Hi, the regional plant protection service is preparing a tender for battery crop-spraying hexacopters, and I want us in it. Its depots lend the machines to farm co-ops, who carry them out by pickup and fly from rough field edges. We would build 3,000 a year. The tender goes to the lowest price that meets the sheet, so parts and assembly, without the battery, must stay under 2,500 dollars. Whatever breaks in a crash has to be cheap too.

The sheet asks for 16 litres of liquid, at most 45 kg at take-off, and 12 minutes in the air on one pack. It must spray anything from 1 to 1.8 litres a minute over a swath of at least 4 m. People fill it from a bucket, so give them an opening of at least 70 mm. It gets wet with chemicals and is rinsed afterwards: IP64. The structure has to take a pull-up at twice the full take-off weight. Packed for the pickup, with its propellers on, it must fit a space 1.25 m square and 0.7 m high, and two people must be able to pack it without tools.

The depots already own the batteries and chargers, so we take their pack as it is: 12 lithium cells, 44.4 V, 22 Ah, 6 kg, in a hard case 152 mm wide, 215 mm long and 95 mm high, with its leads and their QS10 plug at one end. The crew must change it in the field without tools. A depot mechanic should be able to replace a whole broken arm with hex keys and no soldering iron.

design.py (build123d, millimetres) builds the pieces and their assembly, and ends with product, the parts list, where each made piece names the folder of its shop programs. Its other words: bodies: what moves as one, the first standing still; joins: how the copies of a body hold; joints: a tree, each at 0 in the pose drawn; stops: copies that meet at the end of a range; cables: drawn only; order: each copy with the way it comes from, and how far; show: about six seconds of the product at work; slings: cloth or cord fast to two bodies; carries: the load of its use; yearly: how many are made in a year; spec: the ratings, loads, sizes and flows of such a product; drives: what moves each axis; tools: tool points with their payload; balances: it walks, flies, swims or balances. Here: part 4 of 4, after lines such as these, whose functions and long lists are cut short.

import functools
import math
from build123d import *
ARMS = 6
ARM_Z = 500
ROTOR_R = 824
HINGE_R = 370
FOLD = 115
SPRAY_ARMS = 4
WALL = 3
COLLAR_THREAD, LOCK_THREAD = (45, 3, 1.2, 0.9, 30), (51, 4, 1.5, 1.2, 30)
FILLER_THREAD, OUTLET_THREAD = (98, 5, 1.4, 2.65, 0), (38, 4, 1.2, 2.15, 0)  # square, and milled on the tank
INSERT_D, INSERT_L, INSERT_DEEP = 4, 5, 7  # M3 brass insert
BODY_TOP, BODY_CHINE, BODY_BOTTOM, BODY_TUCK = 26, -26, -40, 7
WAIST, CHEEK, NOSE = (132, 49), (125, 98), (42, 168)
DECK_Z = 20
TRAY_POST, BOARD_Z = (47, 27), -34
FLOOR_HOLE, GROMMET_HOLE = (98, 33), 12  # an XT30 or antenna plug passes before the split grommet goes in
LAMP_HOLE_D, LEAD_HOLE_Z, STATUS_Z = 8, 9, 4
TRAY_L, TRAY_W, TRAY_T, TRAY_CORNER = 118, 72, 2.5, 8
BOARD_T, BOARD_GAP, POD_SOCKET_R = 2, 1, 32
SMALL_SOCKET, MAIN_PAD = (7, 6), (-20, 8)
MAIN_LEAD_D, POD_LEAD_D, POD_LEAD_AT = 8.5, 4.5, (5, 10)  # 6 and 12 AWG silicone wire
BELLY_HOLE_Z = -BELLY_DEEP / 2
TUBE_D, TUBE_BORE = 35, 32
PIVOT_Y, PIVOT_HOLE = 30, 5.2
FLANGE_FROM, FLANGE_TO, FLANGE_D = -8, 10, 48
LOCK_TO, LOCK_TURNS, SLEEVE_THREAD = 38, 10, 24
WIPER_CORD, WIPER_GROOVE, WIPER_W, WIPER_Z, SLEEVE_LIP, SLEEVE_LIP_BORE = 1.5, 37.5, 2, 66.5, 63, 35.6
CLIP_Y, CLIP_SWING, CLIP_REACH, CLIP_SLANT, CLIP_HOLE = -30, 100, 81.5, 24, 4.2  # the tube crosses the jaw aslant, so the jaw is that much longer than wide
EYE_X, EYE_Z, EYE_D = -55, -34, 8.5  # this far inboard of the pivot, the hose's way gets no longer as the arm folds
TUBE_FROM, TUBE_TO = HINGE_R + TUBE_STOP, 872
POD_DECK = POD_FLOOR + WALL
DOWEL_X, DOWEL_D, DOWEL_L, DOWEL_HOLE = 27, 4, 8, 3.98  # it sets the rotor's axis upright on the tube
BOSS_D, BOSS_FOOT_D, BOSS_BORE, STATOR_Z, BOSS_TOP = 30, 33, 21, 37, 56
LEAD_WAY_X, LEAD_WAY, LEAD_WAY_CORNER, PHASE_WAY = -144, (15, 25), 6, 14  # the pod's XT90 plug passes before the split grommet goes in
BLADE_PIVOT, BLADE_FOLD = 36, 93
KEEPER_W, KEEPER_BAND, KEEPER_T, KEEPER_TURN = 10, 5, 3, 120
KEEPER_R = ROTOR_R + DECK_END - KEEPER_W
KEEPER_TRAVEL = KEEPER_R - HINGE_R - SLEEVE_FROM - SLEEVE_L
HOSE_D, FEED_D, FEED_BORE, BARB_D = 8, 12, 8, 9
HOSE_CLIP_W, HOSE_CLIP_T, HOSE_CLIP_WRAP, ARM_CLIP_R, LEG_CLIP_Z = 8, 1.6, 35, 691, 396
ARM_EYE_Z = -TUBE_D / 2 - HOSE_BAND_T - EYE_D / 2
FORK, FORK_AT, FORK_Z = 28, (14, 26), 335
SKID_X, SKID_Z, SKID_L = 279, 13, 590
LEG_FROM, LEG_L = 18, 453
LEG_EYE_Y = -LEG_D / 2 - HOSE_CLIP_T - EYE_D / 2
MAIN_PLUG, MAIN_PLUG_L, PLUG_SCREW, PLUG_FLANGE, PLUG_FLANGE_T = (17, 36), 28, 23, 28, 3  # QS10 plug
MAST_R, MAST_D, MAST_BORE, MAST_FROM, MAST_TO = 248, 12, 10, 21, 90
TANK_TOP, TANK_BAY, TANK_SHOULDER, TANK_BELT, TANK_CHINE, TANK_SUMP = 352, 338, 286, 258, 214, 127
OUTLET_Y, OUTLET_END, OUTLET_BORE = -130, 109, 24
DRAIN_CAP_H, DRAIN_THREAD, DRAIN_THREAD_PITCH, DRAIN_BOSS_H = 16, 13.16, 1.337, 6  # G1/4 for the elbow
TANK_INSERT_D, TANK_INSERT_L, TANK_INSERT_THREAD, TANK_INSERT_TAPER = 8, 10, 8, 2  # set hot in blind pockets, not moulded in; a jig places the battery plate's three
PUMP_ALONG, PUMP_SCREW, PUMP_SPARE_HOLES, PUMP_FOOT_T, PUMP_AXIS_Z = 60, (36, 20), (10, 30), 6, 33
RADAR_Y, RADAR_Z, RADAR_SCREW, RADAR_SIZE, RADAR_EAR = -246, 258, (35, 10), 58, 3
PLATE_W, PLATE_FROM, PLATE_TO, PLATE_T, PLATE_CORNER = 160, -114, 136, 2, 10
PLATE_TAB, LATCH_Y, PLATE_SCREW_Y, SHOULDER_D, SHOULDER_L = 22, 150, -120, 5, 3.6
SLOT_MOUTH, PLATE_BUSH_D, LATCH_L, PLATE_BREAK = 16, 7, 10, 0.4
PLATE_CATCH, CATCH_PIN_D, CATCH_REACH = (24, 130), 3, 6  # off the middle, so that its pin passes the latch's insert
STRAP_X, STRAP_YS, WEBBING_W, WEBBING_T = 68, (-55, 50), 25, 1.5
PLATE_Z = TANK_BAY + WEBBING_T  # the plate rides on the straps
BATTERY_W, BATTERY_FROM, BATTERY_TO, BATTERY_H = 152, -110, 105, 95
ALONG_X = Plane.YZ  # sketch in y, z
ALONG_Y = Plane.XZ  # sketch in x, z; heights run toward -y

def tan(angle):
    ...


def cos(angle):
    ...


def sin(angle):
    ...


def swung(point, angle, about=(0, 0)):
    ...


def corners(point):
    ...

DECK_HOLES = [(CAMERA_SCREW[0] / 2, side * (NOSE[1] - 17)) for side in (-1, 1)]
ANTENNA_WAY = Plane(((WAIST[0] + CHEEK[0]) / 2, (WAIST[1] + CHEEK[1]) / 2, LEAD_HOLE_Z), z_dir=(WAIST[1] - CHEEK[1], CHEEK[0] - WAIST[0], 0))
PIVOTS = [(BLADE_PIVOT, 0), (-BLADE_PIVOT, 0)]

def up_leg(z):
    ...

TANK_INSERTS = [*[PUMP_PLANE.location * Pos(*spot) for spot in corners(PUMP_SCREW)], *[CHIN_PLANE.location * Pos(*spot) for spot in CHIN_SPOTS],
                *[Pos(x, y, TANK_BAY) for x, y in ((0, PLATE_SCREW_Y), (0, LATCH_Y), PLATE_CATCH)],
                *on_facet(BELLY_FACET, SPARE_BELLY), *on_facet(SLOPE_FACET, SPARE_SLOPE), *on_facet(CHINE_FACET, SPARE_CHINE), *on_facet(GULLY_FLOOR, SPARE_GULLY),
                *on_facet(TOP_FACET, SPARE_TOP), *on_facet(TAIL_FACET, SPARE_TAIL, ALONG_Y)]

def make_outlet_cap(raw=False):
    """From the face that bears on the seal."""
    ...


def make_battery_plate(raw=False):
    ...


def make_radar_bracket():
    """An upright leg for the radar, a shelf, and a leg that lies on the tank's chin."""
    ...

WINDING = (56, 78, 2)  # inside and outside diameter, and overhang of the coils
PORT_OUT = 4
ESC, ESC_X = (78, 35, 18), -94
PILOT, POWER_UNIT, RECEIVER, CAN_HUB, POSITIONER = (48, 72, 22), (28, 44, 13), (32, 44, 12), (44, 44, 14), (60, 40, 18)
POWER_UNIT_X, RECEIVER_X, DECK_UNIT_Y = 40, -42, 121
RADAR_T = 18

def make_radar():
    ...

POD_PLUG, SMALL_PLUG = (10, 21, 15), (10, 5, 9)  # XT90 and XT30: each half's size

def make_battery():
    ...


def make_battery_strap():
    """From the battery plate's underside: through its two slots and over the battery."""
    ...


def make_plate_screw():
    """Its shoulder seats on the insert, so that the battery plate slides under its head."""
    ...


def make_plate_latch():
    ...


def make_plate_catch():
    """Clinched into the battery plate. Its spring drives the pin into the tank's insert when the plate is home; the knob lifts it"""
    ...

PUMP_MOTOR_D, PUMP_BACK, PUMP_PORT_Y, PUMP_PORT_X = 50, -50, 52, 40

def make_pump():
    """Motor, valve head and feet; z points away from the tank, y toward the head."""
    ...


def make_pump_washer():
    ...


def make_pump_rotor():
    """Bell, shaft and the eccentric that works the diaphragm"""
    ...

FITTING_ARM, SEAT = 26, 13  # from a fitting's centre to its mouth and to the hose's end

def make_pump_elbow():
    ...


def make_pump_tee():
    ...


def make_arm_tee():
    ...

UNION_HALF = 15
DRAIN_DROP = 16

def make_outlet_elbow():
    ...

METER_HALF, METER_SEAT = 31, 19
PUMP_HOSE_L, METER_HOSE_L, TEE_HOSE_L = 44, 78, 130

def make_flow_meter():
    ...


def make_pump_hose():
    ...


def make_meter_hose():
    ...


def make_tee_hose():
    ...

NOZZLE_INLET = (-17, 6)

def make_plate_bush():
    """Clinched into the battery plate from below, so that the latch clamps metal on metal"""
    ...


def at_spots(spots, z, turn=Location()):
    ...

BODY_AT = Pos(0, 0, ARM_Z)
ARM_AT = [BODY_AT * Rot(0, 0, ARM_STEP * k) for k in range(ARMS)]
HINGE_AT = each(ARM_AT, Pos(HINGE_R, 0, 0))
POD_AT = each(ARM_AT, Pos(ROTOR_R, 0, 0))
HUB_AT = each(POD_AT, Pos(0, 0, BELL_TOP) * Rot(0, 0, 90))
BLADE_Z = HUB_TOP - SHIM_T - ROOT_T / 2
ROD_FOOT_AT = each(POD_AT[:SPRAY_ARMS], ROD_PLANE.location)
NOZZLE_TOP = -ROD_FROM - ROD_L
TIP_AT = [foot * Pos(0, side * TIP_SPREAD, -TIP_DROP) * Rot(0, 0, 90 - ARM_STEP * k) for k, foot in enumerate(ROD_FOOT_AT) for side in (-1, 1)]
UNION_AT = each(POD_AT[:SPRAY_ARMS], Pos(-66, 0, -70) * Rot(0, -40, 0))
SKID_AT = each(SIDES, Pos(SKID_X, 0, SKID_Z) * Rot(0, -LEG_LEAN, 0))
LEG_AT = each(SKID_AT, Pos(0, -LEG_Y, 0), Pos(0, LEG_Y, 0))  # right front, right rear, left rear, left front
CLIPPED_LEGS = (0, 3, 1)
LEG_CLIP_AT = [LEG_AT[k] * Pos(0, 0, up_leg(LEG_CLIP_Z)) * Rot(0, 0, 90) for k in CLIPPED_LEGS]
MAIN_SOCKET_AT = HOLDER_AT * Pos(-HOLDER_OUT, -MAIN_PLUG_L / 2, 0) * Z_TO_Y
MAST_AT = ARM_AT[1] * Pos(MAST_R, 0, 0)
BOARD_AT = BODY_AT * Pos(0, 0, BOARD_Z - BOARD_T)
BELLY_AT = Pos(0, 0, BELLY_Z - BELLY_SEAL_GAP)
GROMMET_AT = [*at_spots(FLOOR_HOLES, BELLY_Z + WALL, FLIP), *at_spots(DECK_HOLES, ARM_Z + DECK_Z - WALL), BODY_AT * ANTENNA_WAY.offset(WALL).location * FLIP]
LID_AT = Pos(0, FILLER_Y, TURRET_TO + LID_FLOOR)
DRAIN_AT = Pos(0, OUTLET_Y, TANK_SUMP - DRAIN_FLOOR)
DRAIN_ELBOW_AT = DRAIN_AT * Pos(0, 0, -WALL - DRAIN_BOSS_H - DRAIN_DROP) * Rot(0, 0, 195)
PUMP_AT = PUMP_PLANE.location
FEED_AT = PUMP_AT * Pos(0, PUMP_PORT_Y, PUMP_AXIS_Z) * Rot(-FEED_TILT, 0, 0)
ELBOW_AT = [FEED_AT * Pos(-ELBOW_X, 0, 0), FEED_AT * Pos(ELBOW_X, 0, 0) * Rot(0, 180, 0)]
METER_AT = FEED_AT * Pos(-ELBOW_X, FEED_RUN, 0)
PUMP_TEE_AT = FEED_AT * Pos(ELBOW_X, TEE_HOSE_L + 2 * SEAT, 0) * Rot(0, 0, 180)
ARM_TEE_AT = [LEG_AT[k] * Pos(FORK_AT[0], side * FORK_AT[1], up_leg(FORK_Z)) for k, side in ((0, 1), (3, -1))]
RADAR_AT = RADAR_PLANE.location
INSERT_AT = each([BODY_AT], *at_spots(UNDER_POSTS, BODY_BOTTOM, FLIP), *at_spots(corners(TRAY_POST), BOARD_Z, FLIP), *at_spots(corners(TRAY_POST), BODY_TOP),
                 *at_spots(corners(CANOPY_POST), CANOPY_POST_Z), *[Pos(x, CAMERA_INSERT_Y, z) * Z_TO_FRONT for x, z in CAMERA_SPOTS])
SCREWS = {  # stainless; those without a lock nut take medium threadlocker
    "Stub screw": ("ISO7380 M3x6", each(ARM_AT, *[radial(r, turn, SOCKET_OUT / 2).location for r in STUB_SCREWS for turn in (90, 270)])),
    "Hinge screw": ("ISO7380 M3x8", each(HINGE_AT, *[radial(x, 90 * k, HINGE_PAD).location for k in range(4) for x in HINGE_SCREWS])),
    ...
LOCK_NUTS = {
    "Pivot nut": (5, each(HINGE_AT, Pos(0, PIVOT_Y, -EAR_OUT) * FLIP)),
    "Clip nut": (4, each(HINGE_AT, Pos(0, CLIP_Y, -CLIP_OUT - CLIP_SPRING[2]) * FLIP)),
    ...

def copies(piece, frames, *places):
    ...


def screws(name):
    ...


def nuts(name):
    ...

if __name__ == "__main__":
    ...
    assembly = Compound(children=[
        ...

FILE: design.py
        DRAIN_AT * make_outlet_cap(),  # Outlet cap-1
        DRAIN_ELBOW_AT * make_outlet_elbow(),  # Outlet elbow-1
        METER_AT * make_flow_meter(),  # Flow meter-1
        PUMP_AT * make_pump(),  # Pump-1
        PUMP_AT * Pos(0, 0, PUMP_AXIS_Z) * make_pump_rotor(),  # Pump rotor-1
        *copies(make_pump_washer(), [PUMP_AT], *at_spots(corners(PUMP_SCREW), PUMP_FOOT_T)),  # Pump washer
        *copies(make_pump_elbow(), ELBOW_AT),  # Pump elbow
        *copies(make_pump_hose(), ELBOW_AT, ALONG_X.offset(SEAT).location),  # Pump hose
        METER_AT * ALONG_Y.offset(METER_SEAT).location * make_meter_hose(),  # Meter hose-1
        ELBOW_AT[1] * ALONG_Y.offset(-SEAT - TEE_HOSE_L).location * make_tee_hose(),  # Tee hose-1
        PUMP_TEE_AT * make_pump_tee(),  # Pump tee-1
        *copies(make_arm_tee(), ARM_TEE_AT),  # Arm tee
        Pos(0, 0, 0) * make_radar_bracket(),  # Radar bracket-1
        RADAR_AT * make_radar(),  # Radar-1
        Pos(0, 0, PLATE_Z) * make_battery_plate(),  # Battery plate-1
        Pos(0, LATCH_Y, PLATE_Z) * make_plate_bush(),  # Plate bush-1
        Pos(0, LATCH_Y, PLATE_Z + PLATE_T) * make_plate_latch(),  # Plate latch-1
        Pos(*PLATE_CATCH, PLATE_Z) * make_plate_catch(),  # Plate catch-1
        Pos(0, 0, PLATE_Z + PLATE_T) * make_battery(),  # Battery-1
        *copies(make_battery_strap(), [Pos(0, y, PLATE_Z) for y in STRAP_YS]),  # Battery strap
        *screws("Stub screw"),  # Stub screw
        *screws("Hinge screw"),  # Hinge screw
        *screws("Pivot bolt"),  # Pivot bolt
        *screws("Tube screw"),  # Tube screw
        *screws("Clip bolt"),  # Clip bolt
        *screws("Clamp screw"),  # Clamp screw
        *screws("Cover screw"),  # Cover screw
        *screws("Hub screw"),  # Hub screw
        *screws("Strap screw"),  # Strap screw
        *screws("Blade bolt"),  # Blade bolt
        *screws("Lens screw"),  # Lens screw
        *screws("Nozzle screw"),  # Nozzle screw
        *screws("Socket screw"),  # Socket screw
        *screws("Leg bolt"),  # Leg bolt
        *screws("Pinch screw"),  # Pinch screw
        *screws("Plug screw"),  # Plug screw
        *screws("Skid screw"),  # Skid screw
        *screws("Tank bolt"),  # Tank bolt
        *screws("Pump screw"),  # Pump screw
        *screws("Radar screw"),  # Radar screw
        *screws("Bracket screw"),  # Bracket screw
        Pos(0, PLATE_SCREW_Y, PLATE_Z) * make_plate_screw(),  # Plate screw-1
        *screws("Board screw"),  # Board screw
        *screws("Belly screw"),  # Belly screw
        *screws("Tray screw"),  # Tray screw
        *screws("Camera screw"),  # Camera screw
        *screws("Canopy screw"),  # Canopy screw
        *nuts("Pivot nut"),  # Pivot nut
        *nuts("Clip nut"),  # Clip nut
        *nuts("Leg nut"),  # Leg nut
        *nuts("Pinch nut"),  # Pinch nut
        *nuts("Plug nut"),  # Plug nut
        *nuts("Skid nut"),  # Skid nut
        *nuts("Radar nut"),  # Radar nut
        *nuts("Tank nut"),  # Tank nut
    ])


# ---------------------------------------------------------------- The product

NYLON, BLACK, ANODISED, COATED, HOSE = "PA6-GF30", "#1b1b1d plastic", "#1d1e21 paint", "#161618 paint", "#d9dbe6 plastic"
MADE = {
    "Centre body": (NYLON, BLACK), "Upper shell": (NYLON, BLACK), "Belly gasket": ("foam", "black rubber"), "Tube liner": ("aluminium 6061-T6", ANODISED),
    "Canopy": ("ASA", "#e01828 paint"), "Canopy gasket": ("foam", "black rubber"), "Controller tray": ("ABS", BLACK),
    "Distribution board": ("FR4", "black plastic"), "Belly cover": ("PC-ABS V0", BLACK), "Mast base": (NYLON, BLACK), "Antenna mast": ("aluminium 6061-T6", ANODISED),
    "Arm stub": ("aluminium 6061-T6", ANODISED), "Root cap": (NYLON, BLACK), "Inner hinge": ("aluminium A380", COATED), "Outer hinge": ("aluminium A380", COATED),
    "Lock sleeve": (NYLON, "#26272b plastic"), "Folding clip": (NYLON, BLACK), "Pod base": ("aluminium A380", COATED), "Pod clamp": ("aluminium A380", COATED),
    "Controller cover": (NYLON, BLACK), "Motor bell": ("aluminium 6061-T6", ANODISED), "Motor shaft": ("stainless steel 420", "stainless steel"),
    "Propeller hub": ("aluminium 6061-T6", ANODISED), "Hub strap": ("aluminium 6061-T6", ANODISED), "Blade CCW": (NYLON, "#4a4b50 plastic"), "Blade CW": (NYLON, "#4a4b50 plastic"),
    "Blade keeper": ("rubber EPDM", "black rubber"), "Lamp lens": ("PC", "#eef0f2 plastic"), "Nozzle root": ("silicone", "black rubber"),
    "Nozzle rod": ("aluminium 6061-T6", ANODISED), "Arm hose clip": ("rubber EPDM", "black rubber"), "Leg hose clip": ("PA6", BLACK), "Leg socket": (NYLON, BLACK),
    "Leg": ("aluminium 6061-T6", ANODISED), "Skid tee": (NYLON, BLACK), "Skid": ("aluminium 6061-T6", ANODISED), "Skid foot": ("rubber EPDM", "black rubber"),
    "Tank bracket": (NYLON, BLACK), "Plug holder": (NYLON, BLACK), "Tank": ("HDPE", "#f1f4f3 plastic"), "Filler seal": ("silicone", "white rubber"),
    "Filler cap": ("PP", BLACK), "Cap tether": ("rubber EPDM", "black rubber"), "Outlet seal": ("silicone", "white rubber"), "Outlet cap": ("PP", BLACK),
    "Radar bracket": ("aluminium 5052-H32", ANODISED), "Battery plate": ("aluminium 5052-H32", ANODISED),
}
MOTOR = "frameless outrunner motor 8120, 100 rpm/V, 36 slots, 42 poles, 50 V 2500 W"
PUMP = "diaphragm pump with brushless motor, driver and built-in 5 bar bypass valve, 5 L/min, 50 V 60 W"  # the flow meter sets its speed
CAMERA = "camera with two LED lamps, 50 V 8 W"
NOZZLE = "twin flat-fan nozzle 110-0050 with drip-stop valve"  # eight tips give 0.9 L/min at 1 bar and 2 L/min at 4.8 bar
FEED_HOSE = f"polyurethane hose {FEED_D} x {FEED_BORE}"
BOUGHT = {  # what it is sold as, finish, material, grams
    "Flight controller": ("flight controller with gyros, accelerometers and barometer, 5 V 3 W", "#2a2f33 paint", "aluminium", 87),
    "Power module": ("power module with fuse, 50 V to 5 V 3 A", "#25262a paint", "aluminium", 41),
    "Receiver": ("2.4 GHz radio receiver with video link, 5 V 2 W", "#33353b plastic", "ABS", 20),
    "CAN hub": ("CAN hub, 50 V to 12 V 2 A", "#1f2024 paint", "aluminium", 45),
    "Positioning module": ("satellite positioning module, 5 V 2 W", "#262a38 paint", "aluminium", 80),
    "Antenna": ("satellite antenna with compass, 5 V 0.5 W", "white plastic", "ABS", 45),
    "Camera": (CAMERA, BLACK, "ABS", 70), "Camera lamp": (CAMERA, "#fffbe8 plastic", "PC", 2),
    "Status lamp": ("LED status lamp, 12 V 1 W", "#d8dadc plastic", "PC", 10),
    "Radar": ("obstacle radar 24 GHz, 12 V 2 W", "#5d6061 plastic", "ABS", 90),
    "Battery": ("hard-cased lithium polymer battery 12S 44.4 V 22 Ah with protection board and thermistor", "#d6d2c2 plastic", "ABS", 6000),
    "Battery strap": ("hook-and-loop webbing strap 25 x 600", "black fabric", "fabric", 15),
    "Plate latch": ("knurled thumb screw M4 with locking patch", "stainless steel", "stainless steel", 14),
    "Plate catch": ("self-clinching spring plunger with pull knob, pin 3", "stainless steel", "stainless steel", 11),
    "Plate screw": (f"shoulder screw M4 x 6, shoulder {SHOULDER_D} x {SHOULDER_L}", "stainless steel", "stainless steel", 3),
    "Plate bush": ("self-clinching spacer with knurled shank 4.5 x 7 x 1.5", "stainless steel", "stainless steel", 2),
    "Pod socket": ("XT90 board socket 90 A", "yellow plastic", "PA6", 7), "Pod plug": ("XT90 cable plug 90 A", "yellow plastic", "PA6", 8),
    "Small socket": ("XT30 board socket 15 A", "yellow plastic", "PA6", 1), "Small plug": ("XT30 cable plug 15 A", "yellow plastic", "PA6", 1),
    "Main socket": ("QS10 anti-spark flanged socket 200 A, 400 A for 10 s", BLACK, "PA6", 36), "Main plug": ("QS10 anti-spark plug 200 A, 400 A for 10 s", "#e09a20 plastic", "PA6", 34),
    "Belly grommet": ("rubber grommet 8 x 12 x 2", "black rubber", "rubber", 1), "Floor grommet": ("split sealing grommet for leads of 2.5 to 5, 12 x 3", "black rubber", "rubber", 1),
    "Pod grommet": ("split oval rubber grommet with sleeve 25 x 15 x 3", "black rubber", "rubber", 2),
    "Arm bung": ("split three-hole EPDM sealing insert for a 29 mm bore", "black rubber", "rubber EPDM", 6),
    "Arm tube": ("carbon fibre tube 35 x 32 x 488", "#222326 plastic", "carbon fibre", 118),
    "Speed controller": ("potted field-oriented speed controller 50 V 80 A", "#303236 paint", "aluminium", 85),
    "Retaining ring": ("circlip DIN 471 12 x 1", "stainless steel", "stainless spring steel", 0.5),
    "Bearing spring": ("wave spring washer for ball bearings 12.2 x 15.8, 2 high, 40 N at 1", "stainless steel", "stainless spring steel", 0.2),
    "Clip spring": ("disc spring washer DIN 2093 10 x 4.2 x 0.6, 0.85 high", "stainless steel", "stainless spring steel", 0.3),
    "Wave washer": ("wave spring washer to order, 13 x 24 x 0.3, 1.2 high", "stainless steel", "stainless spring steel", 0.8),
    "Stator": (MOTOR, "copper", "steel", 370), "Magnet ring": (MOTOR, ANODISED, "steel", 200),
    "Blade washer": ("PTFE washer 12.2 x 24 x 0.6", "white plastic", "PTFE", 0.4), "Blade bush": ("spacer bush 6.2 x 12 x 12", "stainless steel", "stainless steel", 7.8),
    "Lamp module": ("LED position lamp module 28 mm, 5 V 1 W", "white paint", "aluminium", 4),
    "Nozzle body": (NOZZLE, BLACK, "acetal (POM)", 38), "Nozzle cap": (NOZZLE, "#d8232a plastic", "acetal (POM)", 6), "Nozzle tip": (NOZZLE, "#e08a30 plastic", "acetal (POM)", 1),
    "Rod pin": ("coiled spring pin 2 x 20", "stainless steel", "stainless steel", 0.3), "Foot eyelet": ("flanged spacer 3.2 x 4.5 x 4", "stainless steel", "stainless steel", 0.4),
    "Hose union": ("push-fit hose union 8", BLACK, "acetal (POM)", 5), "Arm tee": ("push-fit hose Y-piece 8", BLACK, "acetal (POM)", 12),
    "Pump tee": ("push-fit hose tee 8-12-8", BLACK, "acetal (POM)", 16), "Pump elbow": ("push-fit hose elbow 12", BLACK, "acetal (POM)", 15),
    "Outlet elbow": ("push-fit hose elbow 12 with G1/4 stem", BLACK, "acetal (POM)", 24), "Outlet filter": ("strainer thimble 21 x 32", "#c8ccd0 plastic", "PP", 3),
    "Pump hose": (f"{FEED_HOSE} x {PUMP_HOSE_L}", HOSE, "TPE", 3), "Meter hose": (f"{FEED_HOSE} x {METER_HOSE_L}", HOSE, "TPE", 5), "Tee hose": (f"{FEED_HOSE} x {TEE_HOSE_L}", HOSE, "TPE", 8),
    "Flow meter": ("turbine flow meter for 12 mm hose, 5 V 0.1 W", BLACK, "acetal (POM)", 40),
    "Pump": (PUMP, BLACK, "PA6", 298), "Pump rotor": (PUMP, "steel", "steel", 90), "Pump washer": ("wide washer ISO 7093 4.3 x 12 x 1", "stainless steel", "stainless steel", 0.8),
    "Vent valve": ("two-way air inlet and safety relief valve 0.03 bar, for a 4 mm hole", "black rubber", "silicone", 0.3),
    "Tank insert": ("blind knurled tapered heat-set insert M4, 8 x 10", "stainless steel", "stainless steel", 3),
    "Tank spacer": ("spacer tube 6.6 x 10 x 28", "stainless steel", "stainless steel", 10), "Tank washer": ("wide washer 6.6 x 22 x 2", ANODISED, "aluminium", 2),
}
STANDARD = {"Insert": f"INSERT M3x{INSERT_L}", "Bearing outer ring": "BEARING 6901", "Bearing inner ring": "BEARING 6901",
            "Pod dowel": f"ISO2338 {DOWEL_D}x{DOWEL_L}", "Sleeve ring": f"ORING {TUBE_D}x{WIPER_CORD}",
            **{name: size for name, (size, _) in SCREWS.items()}, **{name: f"ISO10511 M{d}" for name, (d, _) in LOCK_NUTS.items()}}


def thread(male, d, pitch, start, end):
    return {"male": male, "d": d, "pitch": pitch, "from": list(start), "to": list(end)}


THREADS = {
    "Outlet cap": [thread(False, DRAIN_THREAD, DRAIN_THREAD_PITCH, (0, 0, -WALL - DRAIN_BOSS_H), (0, 0, 0))],
    "Outlet elbow": [thread(True, DRAIN_THREAD, DRAIN_THREAD_PITCH, (0, 0, DRAIN_DROP), (0, 0, DRAIN_DROP + 8))],
    "Tank insert": [thread(False, 4, 0.7, (0, 0, 0), (0, 0, -TANK_INSERT_THREAD))],
    "Plate latch": [thread(True, 4, 0.7, (0, 0, 0), (0, 0, -LATCH_L))],
    "Plate screw": [thread(True, 4, 0.7, (0, 0, 0), (0, 0, -6))],
    "Lamp module": [thread(False, 3, 0.5, (0, 0, 3), (0, 0, -3))],
}
PIECES = {**{name: {"folder": name.lower().replace(" ", "_"), "material": material, "finish": finish} for name, (material, finish) in MADE.items()},
          **{name: {"bought": sold, "finish": finish, "material": material, "grams": grams} for name, (sold, finish, material, grams) in BOUGHT.items()},
          **{name: {"bought": size} for name, size in STANDARD.items()}}
for piece, threads in THREADS.items():
    PIECES[piece]["threads"] = threads
for piece in ("Pump hose", "Meter hose", "Tee hose", "Leg hose clip", "Retaining ring"):
    PIECES[piece]["flexible"] = True
for piece in (*SCREWS, *LOCK_NUTS):
    PIECES[piece]["finish"] = "stainless steel"

UP, DOWN = [0, 0, 1], [0, 0, -1]
EVERY_ARM = range(1, ARMS + 1)


def point(frame, *local):
    return [round(v, 3) for v in (frame * Pos(*local)).position]


def way(frame, *local):
    return [round(v, 6) for v in (frame * Pos(*local)).position - frame.position]


def named(piece, count, lot=1):
    """The copies of a piece in one lot: on one arm, leg or pod."""
    return [f"{piece}-{(lot - 1) * count + k + 1}" for k in range(count)]


def on_arm(n, *pieces):
    return [f"{piece}-{n}" for piece in pieces]


def blades(n):
    return named("Blade CCW" if n % 2 else "Blade CW", 2, (n + 1) // 2)


def nozzle(n):
    return [f"Nozzle body-{n}", *named("Nozzle cap", 2, n), *named("Nozzle tip", 2, n)]


BODIES, JOINTS, STOPS, JOINS, DRIVES = {"frame": ["Centre body-1"]}, [], [], [], []
UNLOCKED, PART_FOLDED = 360 * LOCK_TURNS, 80
for n, arm, hinge, pod, hub in zip(EVERY_ARM, ARM_AT, HINGE_AT, POD_AT, HUB_AT):
    ahead, outward = n % ARMS + 1, way(arm, 1, 0, 0)
    stowed = {f"keeper {n}.slide": KEEPER_TRAVEL, f"keeper {n}.turn": KEEPER_TURN}
    BODIES[f"arm {n}"] = [*on_arm(n, "Outer hinge", "Arm tube", "Tube liner", "Pod base", "Pod dowel", "Pod clamp", "Pod grommet", "Speed controller", "Controller cover", "Stator", "Lamp lens", "Lamp module", "Lens screw"),
                          *named("Bearing outer ring", 2, n), *named("Clamp screw", 4, n), *named("Cover screw", 4, n), *named("Tube screw", 2, n)]
    BODIES[f"sleeve {n}"] = on_arm(n, "Lock sleeve", "Sleeve ring")
    BODIES[f"clip {n}"] = on_arm(n, "Folding clip")
    BODIES[f"keeper {n}"] = on_arm(n, "Blade keeper")
    BODIES[f"rotor {n}"] = [*on_arm(n, "Motor bell", "Magnet ring", "Motor shaft", "Retaining ring", "Bearing spring", "Propeller hub", "Hub strap"), *named("Bearing inner ring", 2, n),
                            *named("Hub screw", 4, n), *named("Strap screw", 2, n), *named("Blade bolt", 2, n), *named("Blade washer", 4, n), *named("Blade bush", 2, n), *named("Wave washer", 2, n)]
    JOINTS += [
        {"name": f"fold {n}", "type": "hinge", "on": "frame", "moves": f"arm {n}", "at": point(hinge, 0, PIVOT_Y, 0), "axis": UP, "range": [0, FOLD],
         "after": {f"lock {n}": UNLOCKED, f"lock {ahead}": UNLOCKED, f"fold {ahead}": PART_FOLDED}},
        {"name": f"lock {n}", "type": "screw", "on": f"arm {n}", "moves": f"sleeve {n}", "at": point(hinge, FLANGE_TO, 0, 0), "axis": outward, "pitch": LOCK_THREAD[1],
         "range": [0, UNLOCKED], "comes_out": True},
        {"name": f"clip {n}", "type": "hinge", "on": "frame", "moves": f"clip {n}", "at": point(hinge, 0, CLIP_Y, 0), "axis": UP, "range": [0, CLIP_SWING],
         "holds_by": on_arm(n, "Folding clip", "Inner hinge")},
        {"name": f"keeper {n}", "type": "turn-slide", "on": f"arm {n}", "moves": f"keeper {n}", "at": point(arm, KEEPER_R, 0, 0), "axis": way(arm, -1, 0, 0),
         "range": {"slide": [0, KEEPER_TRAVEL], "turn": [0, KEEPER_TURN]}, "after": {f"keeper {n}.slide": KEEPER_TRAVEL}, "holds_by": on_arm(n, "Blade keeper", "Arm tube")},
        {"name": f"rotor {n}", "type": "hinge", "on": f"arm {n}", "moves": f"rotor {n}", "at": point(pod, 0, 0, STATOR_Z), "axis": UP if n % 2 else DOWN, "after": stowed},
    ]
    STOPS += [{"joint": f"fold {n}", "at": end, "between": on_arm(n, "Outer hinge", "Inner hinge")} for end in (0, FOLD)]
    STOPS += [{"joint": f"clip {n}", "at": end, "between": on_arm(n, "Folding clip", "Inner hinge")} for end in (0, CLIP_SWING)]
    STOPS += [{"joint": f"keeper {n}.slide", "at": end, "between": on_arm(n, "Blade keeper", piece)} for end, piece in ((0, "Pod base"), (KEEPER_TRAVEL, "Lock sleeve"))]
    for letter, blade, washer, spot, axis in zip("ab", blades(n), named("Blade washer", 4, n), PIVOTS, (DOWN, UP)):
        BODIES[f"blade {n}{letter}"] = [blade]
        JOINTS.append({"name": f"blade {n}{letter}", "type": "hinge", "on": f"rotor {n}", "moves": f"blade {n}{letter}", "at": point(hub, *spot, BLADE_Z), "axis": axis,
                       "range": [0, 2 * BLADE_FOLD], "after": stowed, "holds_by": [washer, blade]})
        STOPS += [{"joint": f"blade {n}{letter}", "at": end, "between": [blade, f"Propeller hub-{n}"]} for end in (0, 2 * BLADE_FOLD)]
    DRIVES.append({"joint": f"rotor {n}", "by": on_arm(n, "Stator", "Magnet ring"), "rated": 3.4, "peak": 5.5, "speed": 26400})
    JOINS += [[*on_arm(n, a, b), how] for a, b, how in (
        ("Arm tube", "Outer hinge", "glue"), ("Pod clamp", "Arm tube", "clamp"), ("Pod base", "Arm tube", "clamp"), ("Stator", "Pod base", "glue"), ("Speed controller", "Pod base", "glue"),
        ("Magnet ring", "Motor bell", "glue"), ("Motor shaft", "Motor bell", "press"), ("Lamp lens", "Arm tube", "glue"), ("Pod plug", "Pod socket", "press"),
        ("Pod grommet", "Pod base", "snap"), ("Pod dowel", "Pod base", "press"), ("Tube liner", "Arm tube", "glue"), ("Retaining ring", "Motor shaft", "snap"), ("Arm bung", "Arm stub", "press"))]
    JOINS += [[ring, f"Pod base-{n}", "press"] for ring in named("Bearing outer ring", 2, n)] + [[ring, f"Motor shaft-{n}", "press"] for ring in named("Bearing inner ring", 2, n)]
    if n <= SPRAY_ARMS:
        BODIES[f"arm {n}"] += [*on_arm(n, "Nozzle root", "Nozzle rod", "Hose union", "Arm hose clip"), *nozzle(n),
                               *named("Nozzle screw", 2, n), *named("Foot eyelet", 2, n), *named("Rod pin", 2, n)]
        JOINS += [[*on_arm(n, a, b), how] for a, b, how in (("Nozzle rod", "Nozzle root", "press"), ("Arm hose clip", "Arm tube", "press"))]
        JOINS += [[pin, copy, "press"] for pin, socket in zip(named("Rod pin", 2, n), ("Nozzle body", "Nozzle root")) for copy in on_arm(n, "Nozzle rod", socket)]

BODIES["pump rotor"], BODIES["filler cap"] = ["Pump rotor-1"], ["Filler cap-1", "Filler seal-1", "Vent valve-1"]

JOINTS += [
    {"name": "pump", "type": "hinge", "on": "frame", "moves": "pump rotor", "at": point(PUMP_AT, 0, 0, PUMP_AXIS_Z), "axis": way(PUMP_AT, 0, 1, 0)},
    {"name": "filler", "type": "screw", "on": "frame", "moves": "filler cap", "at": point(LID_AT, 0, 0, 0), "axis": UP, "pitch": FILLER_THREAD[1], "range": [0, 1440], "comes_out": True},
]
DRIVES.append({"joint": "pump", "by": ["Pump-1", "Pump rotor-1"], "rated": 0.15, "peak": 0.3, "speed": 18000})
JOINS += [[f"{piece}-{k}", "Upper shell-1" if place.position.Z > ARM_Z else "Centre body-1", "press"]
          for piece, places in (("Insert", INSERT_AT), ("Floor grommet", GROMMET_AT)) for k, place in enumerate(places, 1)]
JOINS += [[copy, "Belly cover-1", "press"] for copy in named("Belly grommet", 2)] + [[copy, "Tank-1", "press"] for copy in named("Tank insert", len(TANK_INSERTS))]
JOINS += [[copy, "Distribution board-1", "solder"] for copy in (*named("Pod socket", ARMS), *named("Small socket", 4))]
JOINS += [[f"{unit}-1", "Controller tray-1", "glue"] for unit in ("Flight controller", "Power module", "Receiver")]
JOINS += [[f"{unit}-1", "Upper shell-1", "glue"] for unit in ("CAN hub", "Positioning module", "Status lamp")]
for n in range(1, 5):
    JOINS += [[*on_arm(n, "Small plug", "Small socket"), "press"], [*on_arm(n, "Skid tee", "Leg"), "clamp"], [*on_arm(n, "Tank bracket", "Leg"), "clamp"],
              [f"Skid foot-{n}", f"Skid-{(n + 1) // 2}", "press"]]
JOINS += [["Mast base-1", "Arm stub-2", "clamp"], ["Antenna mast-1", "Mast base-1", "glue"], ["Antenna-1", "Antenna mast-1", "glue"], ["Plug holder-1", "Leg-3", "clamp"],
          ["Upper shell-1", "Centre body-1", "weld"], ["Belly gasket-1", "Belly cover-1", "glue"], ["Plate bush-1", "Battery plate-1", "press"], ["Plate catch-1", "Battery plate-1", "press"], ["Main plug-1", "Main socket-1", "press"],
          *[[f"Leg hose clip-{k}", f"Leg-{leg + 1}", "snap"] for k, leg in enumerate(CLIPPED_LEGS, 1)],
          *[[f"Pump hose-{k}", end, "press"] for k in (1, 2) for end in ("Pump-1", f"Pump elbow-{k}")], *[["Meter hose-1", end, "press"] for end in ("Pump elbow-1", "Flow meter-1")],
          *[["Tee hose-1", end, "press"] for end in ("Pump elbow-2", "Pump tee-1")], ["Vent valve-1", "Filler cap-1", "press"],
          *[[strap, held, "tie"] for strap in named("Battery strap", 2) for held in ("Battery-1", "Battery plate-1")]]


def put(names, direction=None, travel=30):
    step = {"put": [names] if isinstance(names, str) else list(names)}
    return {**step, "from": direction, "travel": travel} if direction else step


def screw_on(name, frame, axis, size, *travels):
    return {"put": [name], "path": [[v * travel for v in way(frame, *axis)] for travel in travels], "lead": size[1], "at": point(frame, 0, 0, 0)}


def group(name, steps, direction, travel):
    return [{"group": name, "steps": steps}, put("@" + name, direction, travel)]


def along_axes(piece, places, numbers=None, travel=20):
    """Steps that bring copies in along their own z; those that come the same way share a step."""
    ways = {}
    for k in numbers or range(1, len(places) + 1):
        ways.setdefault(tuple(way(places[k - 1], 0, 0, 1)), []).append(f"{piece}-{k}")
    return [put(names, list(direction), travel) for direction, names in ways.items()]


def fasten(piece, count=None, lot=1, skip=0):
    size, places = {**SCREWS, **LOCK_NUTS}[piece]
    numbers = range(skip + (lot - 1) * count + 1, skip + lot * count + 1) if count else None
    return along_axes(piece, places, numbers, float(size.split("x")[1]) + 22 if piece in SCREWS else 15)


def pod_steps(n):
    """The shaft goes into the upper bearing while a sleeve, up through the empty boss, backs its inner ring.
    The lower bearing follows, pressed on both rings at once, with the shaft's head on the anvil."""
    lower, upper = zip(named("Bearing outer ring", 2, n), named("Bearing inner ring", 2, n))
    rotor = [put(f"Motor bell-{n}"), put(f"Motor shaft-{n}", UP, 55), put(f"Magnet ring-{n}", DOWN, 55)]
    return [put(f"Pod base-{n}"), put(f"Pod dowel-{n}", UP), put(upper, UP), put(on_arm(n, "Stator", "Bearing spring"), UP), *group(f"rotor {n}", rotor, UP, 60),
            put(lower, DOWN), put(f"Retaining ring-{n}", DOWN), put(f"Speed controller-{n}", UP), put(f"Pod grommet-{n}", UP)]


def arm_steps(n):
    arm = ARM_AT[n - 1]
    outward = way(arm, 1, 0, 0)
    lamp = [put(f"Lamp lens-{n}"), put(f"Lamp module-{n}", way(arm, -1, 0, 0)), *fasten("Lens screw", 1, n)]
    boom = [put(f"Arm tube-{n}"), *[put(f"{piece}-{n}", way(arm, -1, 0, 0), 80) for piece in ("Tube liner", "Outer hinge")], *fasten("Tube screw", 2, n)]
    rings = ["Blade keeper", "Arm hose clip"] if n <= SPRAY_ARMS else ["Blade keeper"]
    return [put(f"Arm stub-{n}"), put(f"Inner hinge-{n}", outward, 60), *fasten("Hinge screw", 8, n),
            *group(f"boom {n}", boom, outward, 70), *fasten("Pivot bolt", 1, n), *fasten("Pivot nut", 1, n),
            put(f"Folding clip-{n}", way(arm, 0, -1, 0)), *fasten("Clip bolt", 1, n), put(f"Clip spring-{n}", DOWN), *fasten("Clip nut", 1, n),
            {"group": f"sleeve {n}", "steps": [put(f"Lock sleeve-{n}"), put(f"Sleeve ring-{n}", outward)]}, screw_on(f"@sleeve {n}", arm, (1, 0, 0), LOCK_THREAD, 24, 480),
            *[put(f"{ring}-{n}", outward, 230) for ring in rings],
            *group(f"pod {n}", pod_steps(n), UP, 40), put(f"Pod clamp-{n}", DOWN), *fasten("Clamp screw", 4, n),
            put(f"Controller cover-{n}", UP, 50), *fasten("Cover screw", 4, n), *group(f"lamp {n}", lamp, outward, 20)]


def gear_steps(side):
    skid, legs = SKID_AT[side - 1], (2 * side - 1, 2 * side)
    down = way(skid, 0, 0, -1)
    steps = [put(f"Skid-{side}")]
    for k, end in zip(legs, (-1, 1)):
        steps += [put(f"Skid tee-{k}", way(skid, 0, end, 0), SKID_L / 2), put(f"Skid foot-{k}", way(skid, 0, end, 0), 40)]
    holder = [put("Plug holder-1", down, LEG_L)] if 3 in legs else []
    return [put(named("Leg", 2, side), down, 60), *holder, put(named("Tank bracket", 2, side), down, 310), *group(f"skid {side}", steps + fasten("Skid screw", 2, side) + fasten("Skid nut", 2, side), down, 50)]


def every(piece, count=1):
    return named(piece, count * ARMS)


BOARD_STEPS = [put("Distribution board-1"), put([*every("Pod socket"), *named("Small socket", 4)], UP)]
TANK_STEPS = [put("Tank-1"), *along_axes("Tank insert", TANK_INSERTS), put(named("Tank spacer", 4), DOWN, 80), put("Outlet filter-1", DOWN, 40),
              {"group": "outlet cap", "steps": [put("Outlet cap-1"), put("Outlet seal-1", UP)]}, screw_on("@outlet cap", DRAIN_AT, DOWN, OUTLET_THREAD, 20, 10), put("Outlet elbow-1", DOWN),
              {"group": "filler cap", "steps": [put("Filler cap-1"), put(["Filler seal-1", "Vent valve-1"], DOWN)]}, screw_on("@filler cap", LID_AT, UP, FILLER_THREAD, 20, 10),
              {"put": ["Cap tether-1"], "in_place": "threaded"},
              put(["Pump-1", "Pump rotor-1"], way(PUMP_AT, 0, 0, 1)), put(named("Pump washer", 4), way(PUMP_AT, 0, 0, 1)), *fasten("Pump screw"),
              *group("radar", [put("Radar bracket-1"), put("Radar-1", [0, -1, 0]), *fasten("Radar screw"), *fasten("Radar nut")], [0, -1, 0], 30),
              *fasten("Bracket screw"), put("Plate screw-1", UP)]
BATTERY_STEPS = [put("Battery plate-1"), put("Plate bush-1", DOWN), put("Battery-1", UP), {"put": named("Battery strap", 2), "in_place": "wound"}]
ORDER = [
    put("Centre body-1"), put("Upper shell-1", UP), *along_axes("Insert", INSERT_AT), *along_axes("Floor grommet", GROMMET_AT),
    *group("board", BOARD_STEPS, DOWN, 40), *fasten("Board screw"),
    put(named("Leg socket", 4), DOWN), *fasten("Socket screw"), *gear_steps(1), *gear_steps(2), *fasten("Leg bolt"), *fasten("Leg nut"),
    *[step for n, arm in zip(EVERY_ARM, ARM_AT) for step in (
        screw_on(f"Root cap-{n}", arm, (1, 0, 0), COLLAR_THREAD, 15, 15),  # it is run on loose, and tightened once the arm is in
        *group(f"arm {n}", arm_steps(n) + ([put("Mast base-1", way(arm, -1, 0, 0), 210)] if n == 2 else []), way(arm, 1, 0, 0), 120))],
    *fasten("Stub screw"), *fasten("Pinch screw"), *fasten("Pinch nut"), *[put(f"Arm bung-{n}", way(arm, -1, 0, 0), 15) for n, arm in zip(EVERY_ARM, ARM_AT)],
    put([*every("Pod plug"), *named("Small plug", 4)], UP, 70),
    *group("belly", [put("Belly cover-1"), put("Belly gasket-1", UP), put(named("Belly grommet", 2), [-1, 0, 0])], DOWN, 30), *fasten("Belly screw"),
    *group("tank", TANK_STEPS, DOWN, 400), put(named("Tank washer", 4), DOWN, 60), *fasten("Tank bolt"),
    *[{"put": [f"Tank nut-{k}"], "path": [[0, 0, 40], [0, -35 * y, 0], [120 * x, 0, 0]]} for k, (x, y) in enumerate(corners((1, 1)), 1)],
    *[step for n, foot in enumerate(ROD_FOOT_AT, 1) for step in (
        put(f"Nozzle root-{n}", way(foot, 0, 0, -1)), put(named("Foot eyelet", 2, n), way(foot, 0, 0, -1), 45), *fasten("Nozzle screw", 2, n),
        put(f"Nozzle rod-{n}", way(foot, 0, 0, -1)), put(nozzle(n), way(foot, 0, 0, -1)), put(named("Rod pin", 2, n), way(foot, 0, 1, 0)))],
    put(named("Hose union", SPRAY_ARMS), DOWN), *[put(f"Leg hose clip-{k}", way(clip, 0, -1, 0)) for k, clip in enumerate(LEG_CLIP_AT, 1)],
    *[put(f"{piece}-{k}", [side, 0, 0], 15) for piece in ("Pump hose", "Pump elbow") for k, side in ((1, -1), (2, 1))],
    *[put(copy, way(FEED_AT, 0, 1, 0), 15) for copy in ("Meter hose-1", "Flow meter-1", "Tee hose-1", "Pump tee-1")], put("Arm tee-1", [1, 0, 0], 60), put("Arm tee-2", [-1, 0, 0], 60),
    put("Controller tray-1", UP), *fasten("Tray screw"), put(["Flight controller-1", "Power module-1", "Receiver-1", "CAN hub-1", "Positioning module-1", "Antenna mast-1"], UP),
    put("Antenna-1", UP), put(["Camera-1", *named("Camera lamp", 2)], [0, -1, 0]), *fasten("Camera screw"), put("Status lamp-1", [0, 1, 0]),
    put("Canopy gasket-1", UP), put("Canopy-1", UP, 60), *fasten("Canopy screw"),
    put(every("Propeller hub"), UP), *fasten("Hub screw"), put(every("Blade bush", 2), UP), put(every("Wave washer", 2), UP),
    put([w for n in EVERY_ARM for w in named("Blade washer", 4, n)[:2]], UP),
    put([blades(n)[n % 2] for n in EVERY_ARM], UP), put([blades(n)[1 - n % 2] for n in EVERY_ARM], UP), put([w for n in EVERY_ARM for w in named("Blade washer", 4, n)[2:]], UP),
    put(every("Hub strap"), UP), *fasten("Strap screw"), *fasten("Blade bolt"),
    *group("battery", BATTERY_STEPS, [0, 1, 0], 380), put("Plate latch-1", UP),
    put("Plate catch-1", UP),  # it is clinched in beforehand; its pin stays up while the plate slides, so it comes last here
    put("Main socket-1", way(MAIN_SOCKET_AT, 0, 0, -1)), *fasten("Plug screw"), *fasten("Plug nut"), put("Main plug-1", way(MAIN_SOCKET_AT, 0, 0, 1)),
]


def lead(d, finish, *runs, bend=5):
    """A cable or hose along corners, each rounded to at most bend diameters; runs: (body, frame, corners)."""
    bodies, spots = zip(*[(body, Vector(point(frame, *corner))) for body, frame, corners_ in runs for corner in corners_])
    legs = [b - a for a, b in zip(spots, spots[1:])]
    turns = [0, *[tan(a.get_angle(b) / 2) for a, b in zip(legs, legs[1:])], 0]
    room = [leg.length / max(a + b, 1e-6) for leg, a, b in zip(legs, turns, turns[1:])]
    backs = [0, *[turn * min(bend * d, a, b) for turn, a, b in zip(turns[1:], room, room[1:])], 0]
    through = []
    for k, leg in enumerate(legs):
        along = leg.normalized()
        for body, at in ((bodies[k], spots[k] + along * backs[k]), (bodies[k + 1], spots[k + 1] - along * backs[k + 1])):
            if not through or (at - Vector(through[-1][1])).length > 0.5:
                through.append([body, [round(v, 3) for v in at], [round(v, 4) for v in along]])
    return {"d": d, "finish": finish, "through": through}


def fixed(frame, *corners_):
    return "frame", frame, corners_


def inside(d, finish, *corners_):
    return lead(d, finish, fixed(BODY_AT, *corners_))


# Supply. Battery 44.4 V (50.4 V full), 22 Ah -> QS10 plug on the left rear leg -> 6 AWG pair -> distribution board.
# They carry 120 A in a hover with a full tank, 200 A with all six motors at their rated torque, and 330 A for the seconds of a peak.
# Pulling that plug is the stop and the only isolation; the radio's motor switch cuts the throttles. The rotors have no brakes or encoders.
# 44 V rail: six speed controllers (XT90, 12 AWG pair in a braided sleeve through the arm; 20 A hovering, 32 A rated, 55 A peak),
#   each with three phase leads to its stator and a 5 V pair to its lamp. The pack's own protection guards these; a fuse there would drop the aircraft.
# The power module (XT30, 0.4 A) lies straight on that rail and shares no fuse with any other load.
# Each behind a fuse of its own on the board: pump driver (XT30, 1.4 A, fuse 5 A); CAN hub (XT30, 0.4 A, fuse 2 A); camera and lamps (XT30, 0.2 A, fuse 1 A).
# 5 V rail, 3 A from the power module: flight controller, and through its leads the receiver, positioning module, antenna and flow meter.
# 12 V rail, 2 A from the CAN hub: radar and status lamp.
# Signals: flight controller M1 to M6 -> throttle lead in each arm; P1 -> pump; flow meter -> K1; receiver -> RC; positioning module -> GPS;
#   radar and lamp -> hub -> CAN1; camera -> receiver's video link.
WORLD, RED, DARK, PALE, YELLOW = Location(), "#c42020 plastic", "black rubber", "#d0d0d0 plastic", "#e0b818 plastic"
PLUG_TOP, SMALL_TOP = BOARD_Z + 2 * POD_PLUG[2], BOARD_Z + 2 * SMALL_PLUG[2]
TRAY_Z = BODY_TOP + TRAY_T
PILOT_Z, PILOT_Y = TRAY_Z + PILOT[2] / 2, PILOT[1] / 2 + PORT_OUT
SIDE_Z, SIDE_Y = TRAY_Z + RECEIVER[2] / 2, RECEIVER[1] / 2 + PORT_OUT
CAN_Z, CAN_Y = DECK_Z + CAN_HUB[2] / 2 + 1, DECK_UNIT_Y - CAN_HUB[1] / 2 - PORT_OUT
ESC_Z, ESC_IN, ESC_OUT = POD_DECK + ESC[2] / 2, ESC_X - ESC[0] / 2, ESC_X + ESC[0] / 2
(SX, SY), (GX, GY), (DX, DY), (LEAD_Y, LEAD_Z) = SMALL_SOCKET, FLOOR_HOLE, DECK_HOLES[1], POD_LEAD_AT
SLACK_FROM, SLACK_PITCH, SLACK_R, SLACK_TURNS = 105, 56, 12, 3  # loose turns in each stub give 65 mm, of which the fold takes 60
CABLES = []
for n, arm, hinge, pod, port in zip(EVERY_ARM, ARM_AT, HINGE_AT, POD_AT, (12, 4, -4, -12, -8, 8)):
    boom = f"arm {n}"
    for d, finish, y, start in ((POD_LEAD_D, RED, LEAD_Y, None), (POD_LEAD_D, DARK, -LEAD_Y, None), (2, PALE, 0, [(port, PILOT_Y, PILOT_Z), (port, 53, PILOT_Z), (port, 53, 19)])):
        well = [fixed(BODY_AT, *start), fixed(arm, (22, 0, 19), (50, 0, LEAD_Z))] if start else [fixed(arm, (POD_SOCKET_R, y, PLUG_TOP), (POD_SOCKET_R, y, LEAD_Z))]
        slack = [(SLACK_FROM + k * SLACK_PITCH / 4, *swung((SLACK_R, 0), 90 - 14 * y + 90 * k)) for k in range(4 * SLACK_TURNS + 1)]
        CABLES.append(lead(d, finish, *well, fixed(arm, (80, y, LEAD_Z), *slack), fixed(hinge, (-60, y, 0)), (boom, hinge, [(70, y, 0)]),
                           (boom, pod, [(LEAD_WAY_X, y, 0), (LEAD_WAY_X, y, ESC_Z), (ESC_IN, y, ESC_Z)])))
    CABLES += [lead(3.2, DARK, (boom, pod, [(ESC_OUT, y, POD_DECK + 3), (-31, y, POD_DECK + 3), (-31, y, STATOR_Z - WINDING[2])])) for y in (-4.2, -0.9, 3.6)]
    CABLES += [lead(1.4, finish, (boom, pod, [(ESC_IN, y, ESC_Z - 3), (LEAD_WAY_X + 4, y, ESC_Z - 3), (LEAD_WAY_X + 4, y, 7), (TUBE_TO - ROTOR_R, 3 * y, 7)]))
               for finish, y in ((RED, 1), (DARK, -1))]
for finish, side in ((RED, 1), (DARK, -1)):
    y, z = side * MAIN_PAD[1], BELLY_AT.position.Z + BELLY_HOLE_Z
    CABLES += [lead(MAIN_LEAD_D, finish, fixed(BOARD_AT, (MAIN_PAD[0], y, 0)), fixed(WORLD, (MAIN_PAD[0] - 12, y, z), (-128, y, z)),
                    fixed(MAIN_SOCKET_AT, (0, y, y - 55), (0, y, 0))),
               lead(MAIN_LEAD_D, finish, fixed(MAIN_SOCKET_AT, (0, y, 2 * MAIN_PLUG_L), (0, y, 2 * MAIN_PLUG_L + 55)),
                    fixed(WORLD, (-45, BATTERY_TO + 57, 405 - side * 7), (-45, BATTERY_TO, 405 - side * 7)))]
for finish, x in ((RED, 1), (DARK, -1)):
    CABLES += [
        inside(1.8, finish, (SX + x, -SY, SMALL_TOP), (SX + x, -SY, 15), (18 + x, -50, 15), (18 + x, -50, SIDE_Z - x), (POWER_UNIT_X - 4, -50, SIDE_Z - x), (POWER_UNIT_X - 4, -SIDE_Y, SIDE_Z - x)),
        inside(1.8, finish, (x - SX, SY, SMALL_TOP), (x - SX, SY, 15), (x - 16, 51, 15), (x - 16, 51, CAN_Z), (x - 16, CAN_Y, CAN_Z)),
        inside(1.8, finish, (x - SX, -SY, SMALL_TOP), (x - SX, -SY, 15), (x, -55, 15), (x, -55, 44), (DX + x, -DY, 42), (DX + x, -DY, LEAD_HOLE_Z - 0.6), (DX + x, -NOSE[1], LEAD_HOLE_Z - 0.6)),
    ]
for finish, x, y, start in ((RED, 1.1, 0.6, None), (DARK, -1.1, 0.6, None), (YELLOW, 0, -1.4, [(16, PILOT_Y, PILOT_Z), (16, 58, PILOT_Z)])):
    CABLES.append(lead(2, finish, fixed(BODY_AT, *(start or [(SX + x, SY, SMALL_TOP), (SX + x, SY, 15), (20 + x, 48, 15), (20 + x, 48, 36 - x)]), (GX + x, GY + y, 36 + x), (GX + x, GY + y, -62)),
                       fixed(LEG_CLIP_AT[2], *[(x, LEG_EYE_Y + y, z) for z in (20, -14)]),  # down the leg and round the tank's belt, clear of the battery's way out
                       fixed(WORLD, *[(a + x, b + x, c + 1.5 * y) for a, b, c in ((160, 98, 340), (168, 118, 246), (100, 211, 240))]), fixed(PUMP_AT, (12 + x, PUMP_BACK - 28, PUMP_AXIS_Z + y), (12 + x, PUMP_BACK, PUMP_AXIS_Z + y))))
CABLES += [
    inside(2, RED, (POWER_UNIT_X - 2, SIDE_Y, SIDE_Z), (POWER_UNIT_X - 2, 62, SIDE_Z), (19, 62, PILOT_Z + 2), (19, PILOT_Y, PILOT_Z + 2)),
    inside(2, YELLOW, (RECEIVER_X + 9, -SIDE_Y, SIDE_Z), (RECEIVER_X + 9, -54, SIDE_Z), (-17, -54, PILOT_Z), (-17, -PILOT_Y, PILOT_Z)),
    inside(2.5, DARK, (-6, -PILOT_Y, PILOT_Z), (-6, -60, PILOT_Z), (-6, -80, DECK_Z + 9), (-6, POSITIONER[1] / 2 + PORT_OUT - DECK_UNIT_Y, DECK_Z + 9)),
    inside(2.5, DARK, (0, PILOT_Y, PILOT_Z), (0, 60, PILOT_Z), (0, 80, CAN_Z), (0, CAN_Y, CAN_Z)),
    inside(1.6, DARK, (RECEIVER_X + 3, -SIDE_Y, SIDE_Z), (RECEIVER_X + 3, -70, SIDE_Z), (-20, -92, 44), (DX, -DY - 1.2, 44), (DX, -DY - 1.2, LEAD_HOLE_Z + 1), (DX, -NOSE[1], LEAD_HOLE_Z + 1)),
    inside(2, DARK, (CAN_HUB[0] / 2, DECK_UNIT_Y + 8, CAN_Z), (31, DECK_UNIT_Y + 8, CAN_Z), (30, DY, CAN_Z), (DX, DY, CAN_Z), (DX, DY, LEAD_HOLE_Z), (DX, NOSE[1], LEAD_HOLE_Z)),
    lead(3, DARK, fixed(MAST_AT, (-12, 0, MAST_TO - 3), (-12, 0, 30), (-45, -32, 18)),
         fixed(BODY_AT, (146, 110, LEAD_HOLE_Z), *[ANTENNA_WAY.offset(by).origin + (0, 0, up) for by, up in ((-17, 0), (13, 0), (13, 22))], (72, 20, 31),
               (72, 10 - DECK_UNIT_Y, DECK_Z + 9), (POSITIONER[0] / 2 + 5, 10 - DECK_UNIT_Y, DECK_Z + 9)), bend=3.3),
    lead(3, DARK, fixed(RADAR_AT, (-RADAR_SIZE / 2 - 6, -12, RADAR_T / 2), (-RADAR_SIZE / 2 - 20, -12, RADAR_T / 2)), fixed(WORLD, (-125, -205, 285), (-176, -125, 270)),
         fixed(LEG_AT[3], (0, 18, up_leg(270)), (0, 13, up_leg(330)), (0, 13, up_leg(370)), (-20, 8, up_leg(395))),
         fixed(BODY_AT, (-GX, -GY, -75), (-GX, -GY, 23), (-GX, -GY, 33), (-70, 40, 33), (-9, 72, CAN_Z + 1), (-9, CAN_Y, CAN_Z + 1)), bend=12),
    lead(2.5, DARK, fixed(METER_AT, (-12, 0, 0), (-70, 0, 0)), fixed(LEG_AT[2], (0, 18, up_leg(190)), (-4, 20, up_leg(310)), (-18, 26, up_leg(345))),
         fixed(BODY_AT, (-GX, GY, -75), (-GX, GY, PILOT_Z), (-18, 60, PILOT_Z), (-18, PILOT_Y, PILOT_Z))),
]

# Liquid: filter -> outlet elbow -> flow meter -> pump -> tee -> round the tank to each front leg -> Y -> under a side and a rear arm -> nozzles
MOUTH = FITTING_ARM + 20
CABLES.append(lead(FEED_D, HOSE, fixed(DRAIN_ELBOW_AT, (SEAT, 0, 0), (145, 0, 0)), fixed(WORLD, (-132, -55, 88)), fixed(METER_AT, (0, METER_HALF + 22, 0), (0, METER_SEAT, 0))))
for side, clip, fork, arms in zip((1, -1), LEG_CLIP_AT, ARM_TEE_AT, ((1, 2), (4, 3))):
    belly = [(-10, -30, 134), (-84, -36, 136), (-122, -38, 154)] if side < 0 else [(138, -36, 172)]
    CABLES.append(lead(HOSE_D, HOSE, fixed(PUMP_TEE_AT, (-side * SEAT, 0, 0), (-side * MOUTH, 0, 0)), fixed(WORLD, *belly, (side * 168, -42, 212)),
                       fixed(fork, (0, 0, -MOUTH), (0, 0, -SEAT)), bend=3.2))
    climbs = ([fixed(clip, (0, LEG_EYE_Y, -8), (0, LEG_EYE_Y, 22)), fixed(WORLD, (side * 128, -15, 432), (side * 185, 0, 470))],
              [fixed(WORLD, (side * 172, 20, 425), (side * 118, 135, 440), (side * 100, 200, 462))])
    for n, lean, climb in zip(arms, (-1, 1), climbs):
        boom, (x, top) = f"arm {n}", NOZZLE_INLET
        port = [(0, side * lean * r * sin(FORK), r * cos(FORK)) for r in (SEAT, FITTING_ARM + 16)]
        CABLES += [lead(HOSE_D, HOSE, fixed(fork, *port), *climb, fixed(HINGE_AT[n - 1], (EYE_X - 40, 0, EYE_Z), (EYE_X + 6, 0, EYE_Z)),
                        (boom, ARM_AT[n - 1], [(HINGE_R + 130, 0, EYE_Z - 2), (KEEPER_R - 10, 0, EYE_Z + 4), (ARM_CLIP_R - 10, 0, ARM_EYE_Z), (ARM_CLIP_R + 24, 0, ARM_EYE_Z)]),
                        (boom, UNION_AT[n - 1], [(0, 0, UNION_HALF + 8), (0, 0, 3)]), bend=4),
                   lead(HOSE_D, HOSE, (boom, UNION_AT[n - 1], [(0, 0, -3), (0, 0, -UNION_HALF - 12)]), (boom, ROD_FOOT_AT[n - 1], [(x, 0, NOZZLE_TOP + top + 12), (x, 0, NOZZLE_TOP + top - 8)]))]


def all_six(joint, value, freedom=""):
    return {f"{joint} {n}{freedom}": value for n in EVERY_ARM}


def all_blades(value):
    return {f"blade {n}{letter}": value for n in EVERY_ARM for letter in "ab"}


product = {
    "name": "Six-rotor crop sprayer, 16 litres",
    "yearly": 3000,
    "pieces": PIECES,
    "bodies": BODIES,
    "joins": JOINS,
    "joints": JOINTS,
    "stops": STOPS,
    "drives": DRIVES,
    "slings": [["Cap tether-1", "frame", "filler cap"]],
    "tools": [{"on": "Tank-1", "at": [0, 0, TANK_BELT], "payload_kg": 16}],
    "balances": True,
    "cables": CABLES,
    "order": ORDER,
    "show": [
        {"move": all_six("lock", UNLOCKED), "seconds": 0.5},
        {"move": all_six("fold", FOLD), "seconds": 1},
        {"move": all_six("fold", 0), "seconds": 1},
        {"move": all_six("lock", 0), "seconds": 0.5},
        {"move": all_six("keeper", KEEPER_TRAVEL, ".slide"), "seconds": 0.4},
        {"move": all_six("keeper", KEEPER_TURN, ".turn"), "seconds": 0.3},
        {"move": all_blades(BLADE_FOLD), "seconds": 0.8},
        {"move": {**all_six("rotor", 1800), "pump": 1800}, "light": True, "seconds": 2.5, "steady": True},
    ],
    "carries": [{"on": ["Tank-1"], "newtons": 160}],
    "spec": {"grams": 22600, "size": [None, None, 599], "volts": 44.4, "watts": 4400, "run_hours": 0.2, "ip": 64,
             "loads": [{"on": "Pod base-1", "newtons": 147, "way": UP, "at": point(POD_AT[0], 0, 0, BOSS_TOP)}, {"in": "Tank-1", "bar": 0.03}],  # the vent valve's setting
             "flows": [{"of": "water", "bar": 0.03, "in": [0, OUTLET_Y, TANK_SUMP + 30], "out": point(DRAIN_ELBOW_AT, SEAT, 0, 0), "bore": 7},
                       {"of": "water", "bar": 3, "in": point(ROD_FOOT_AT[0], NOZZLE_INLET[0], 0, NOZZLE_TOP), "out": point(TIP_AT[0], 0, 0, -13), "bore": 1}]},
}
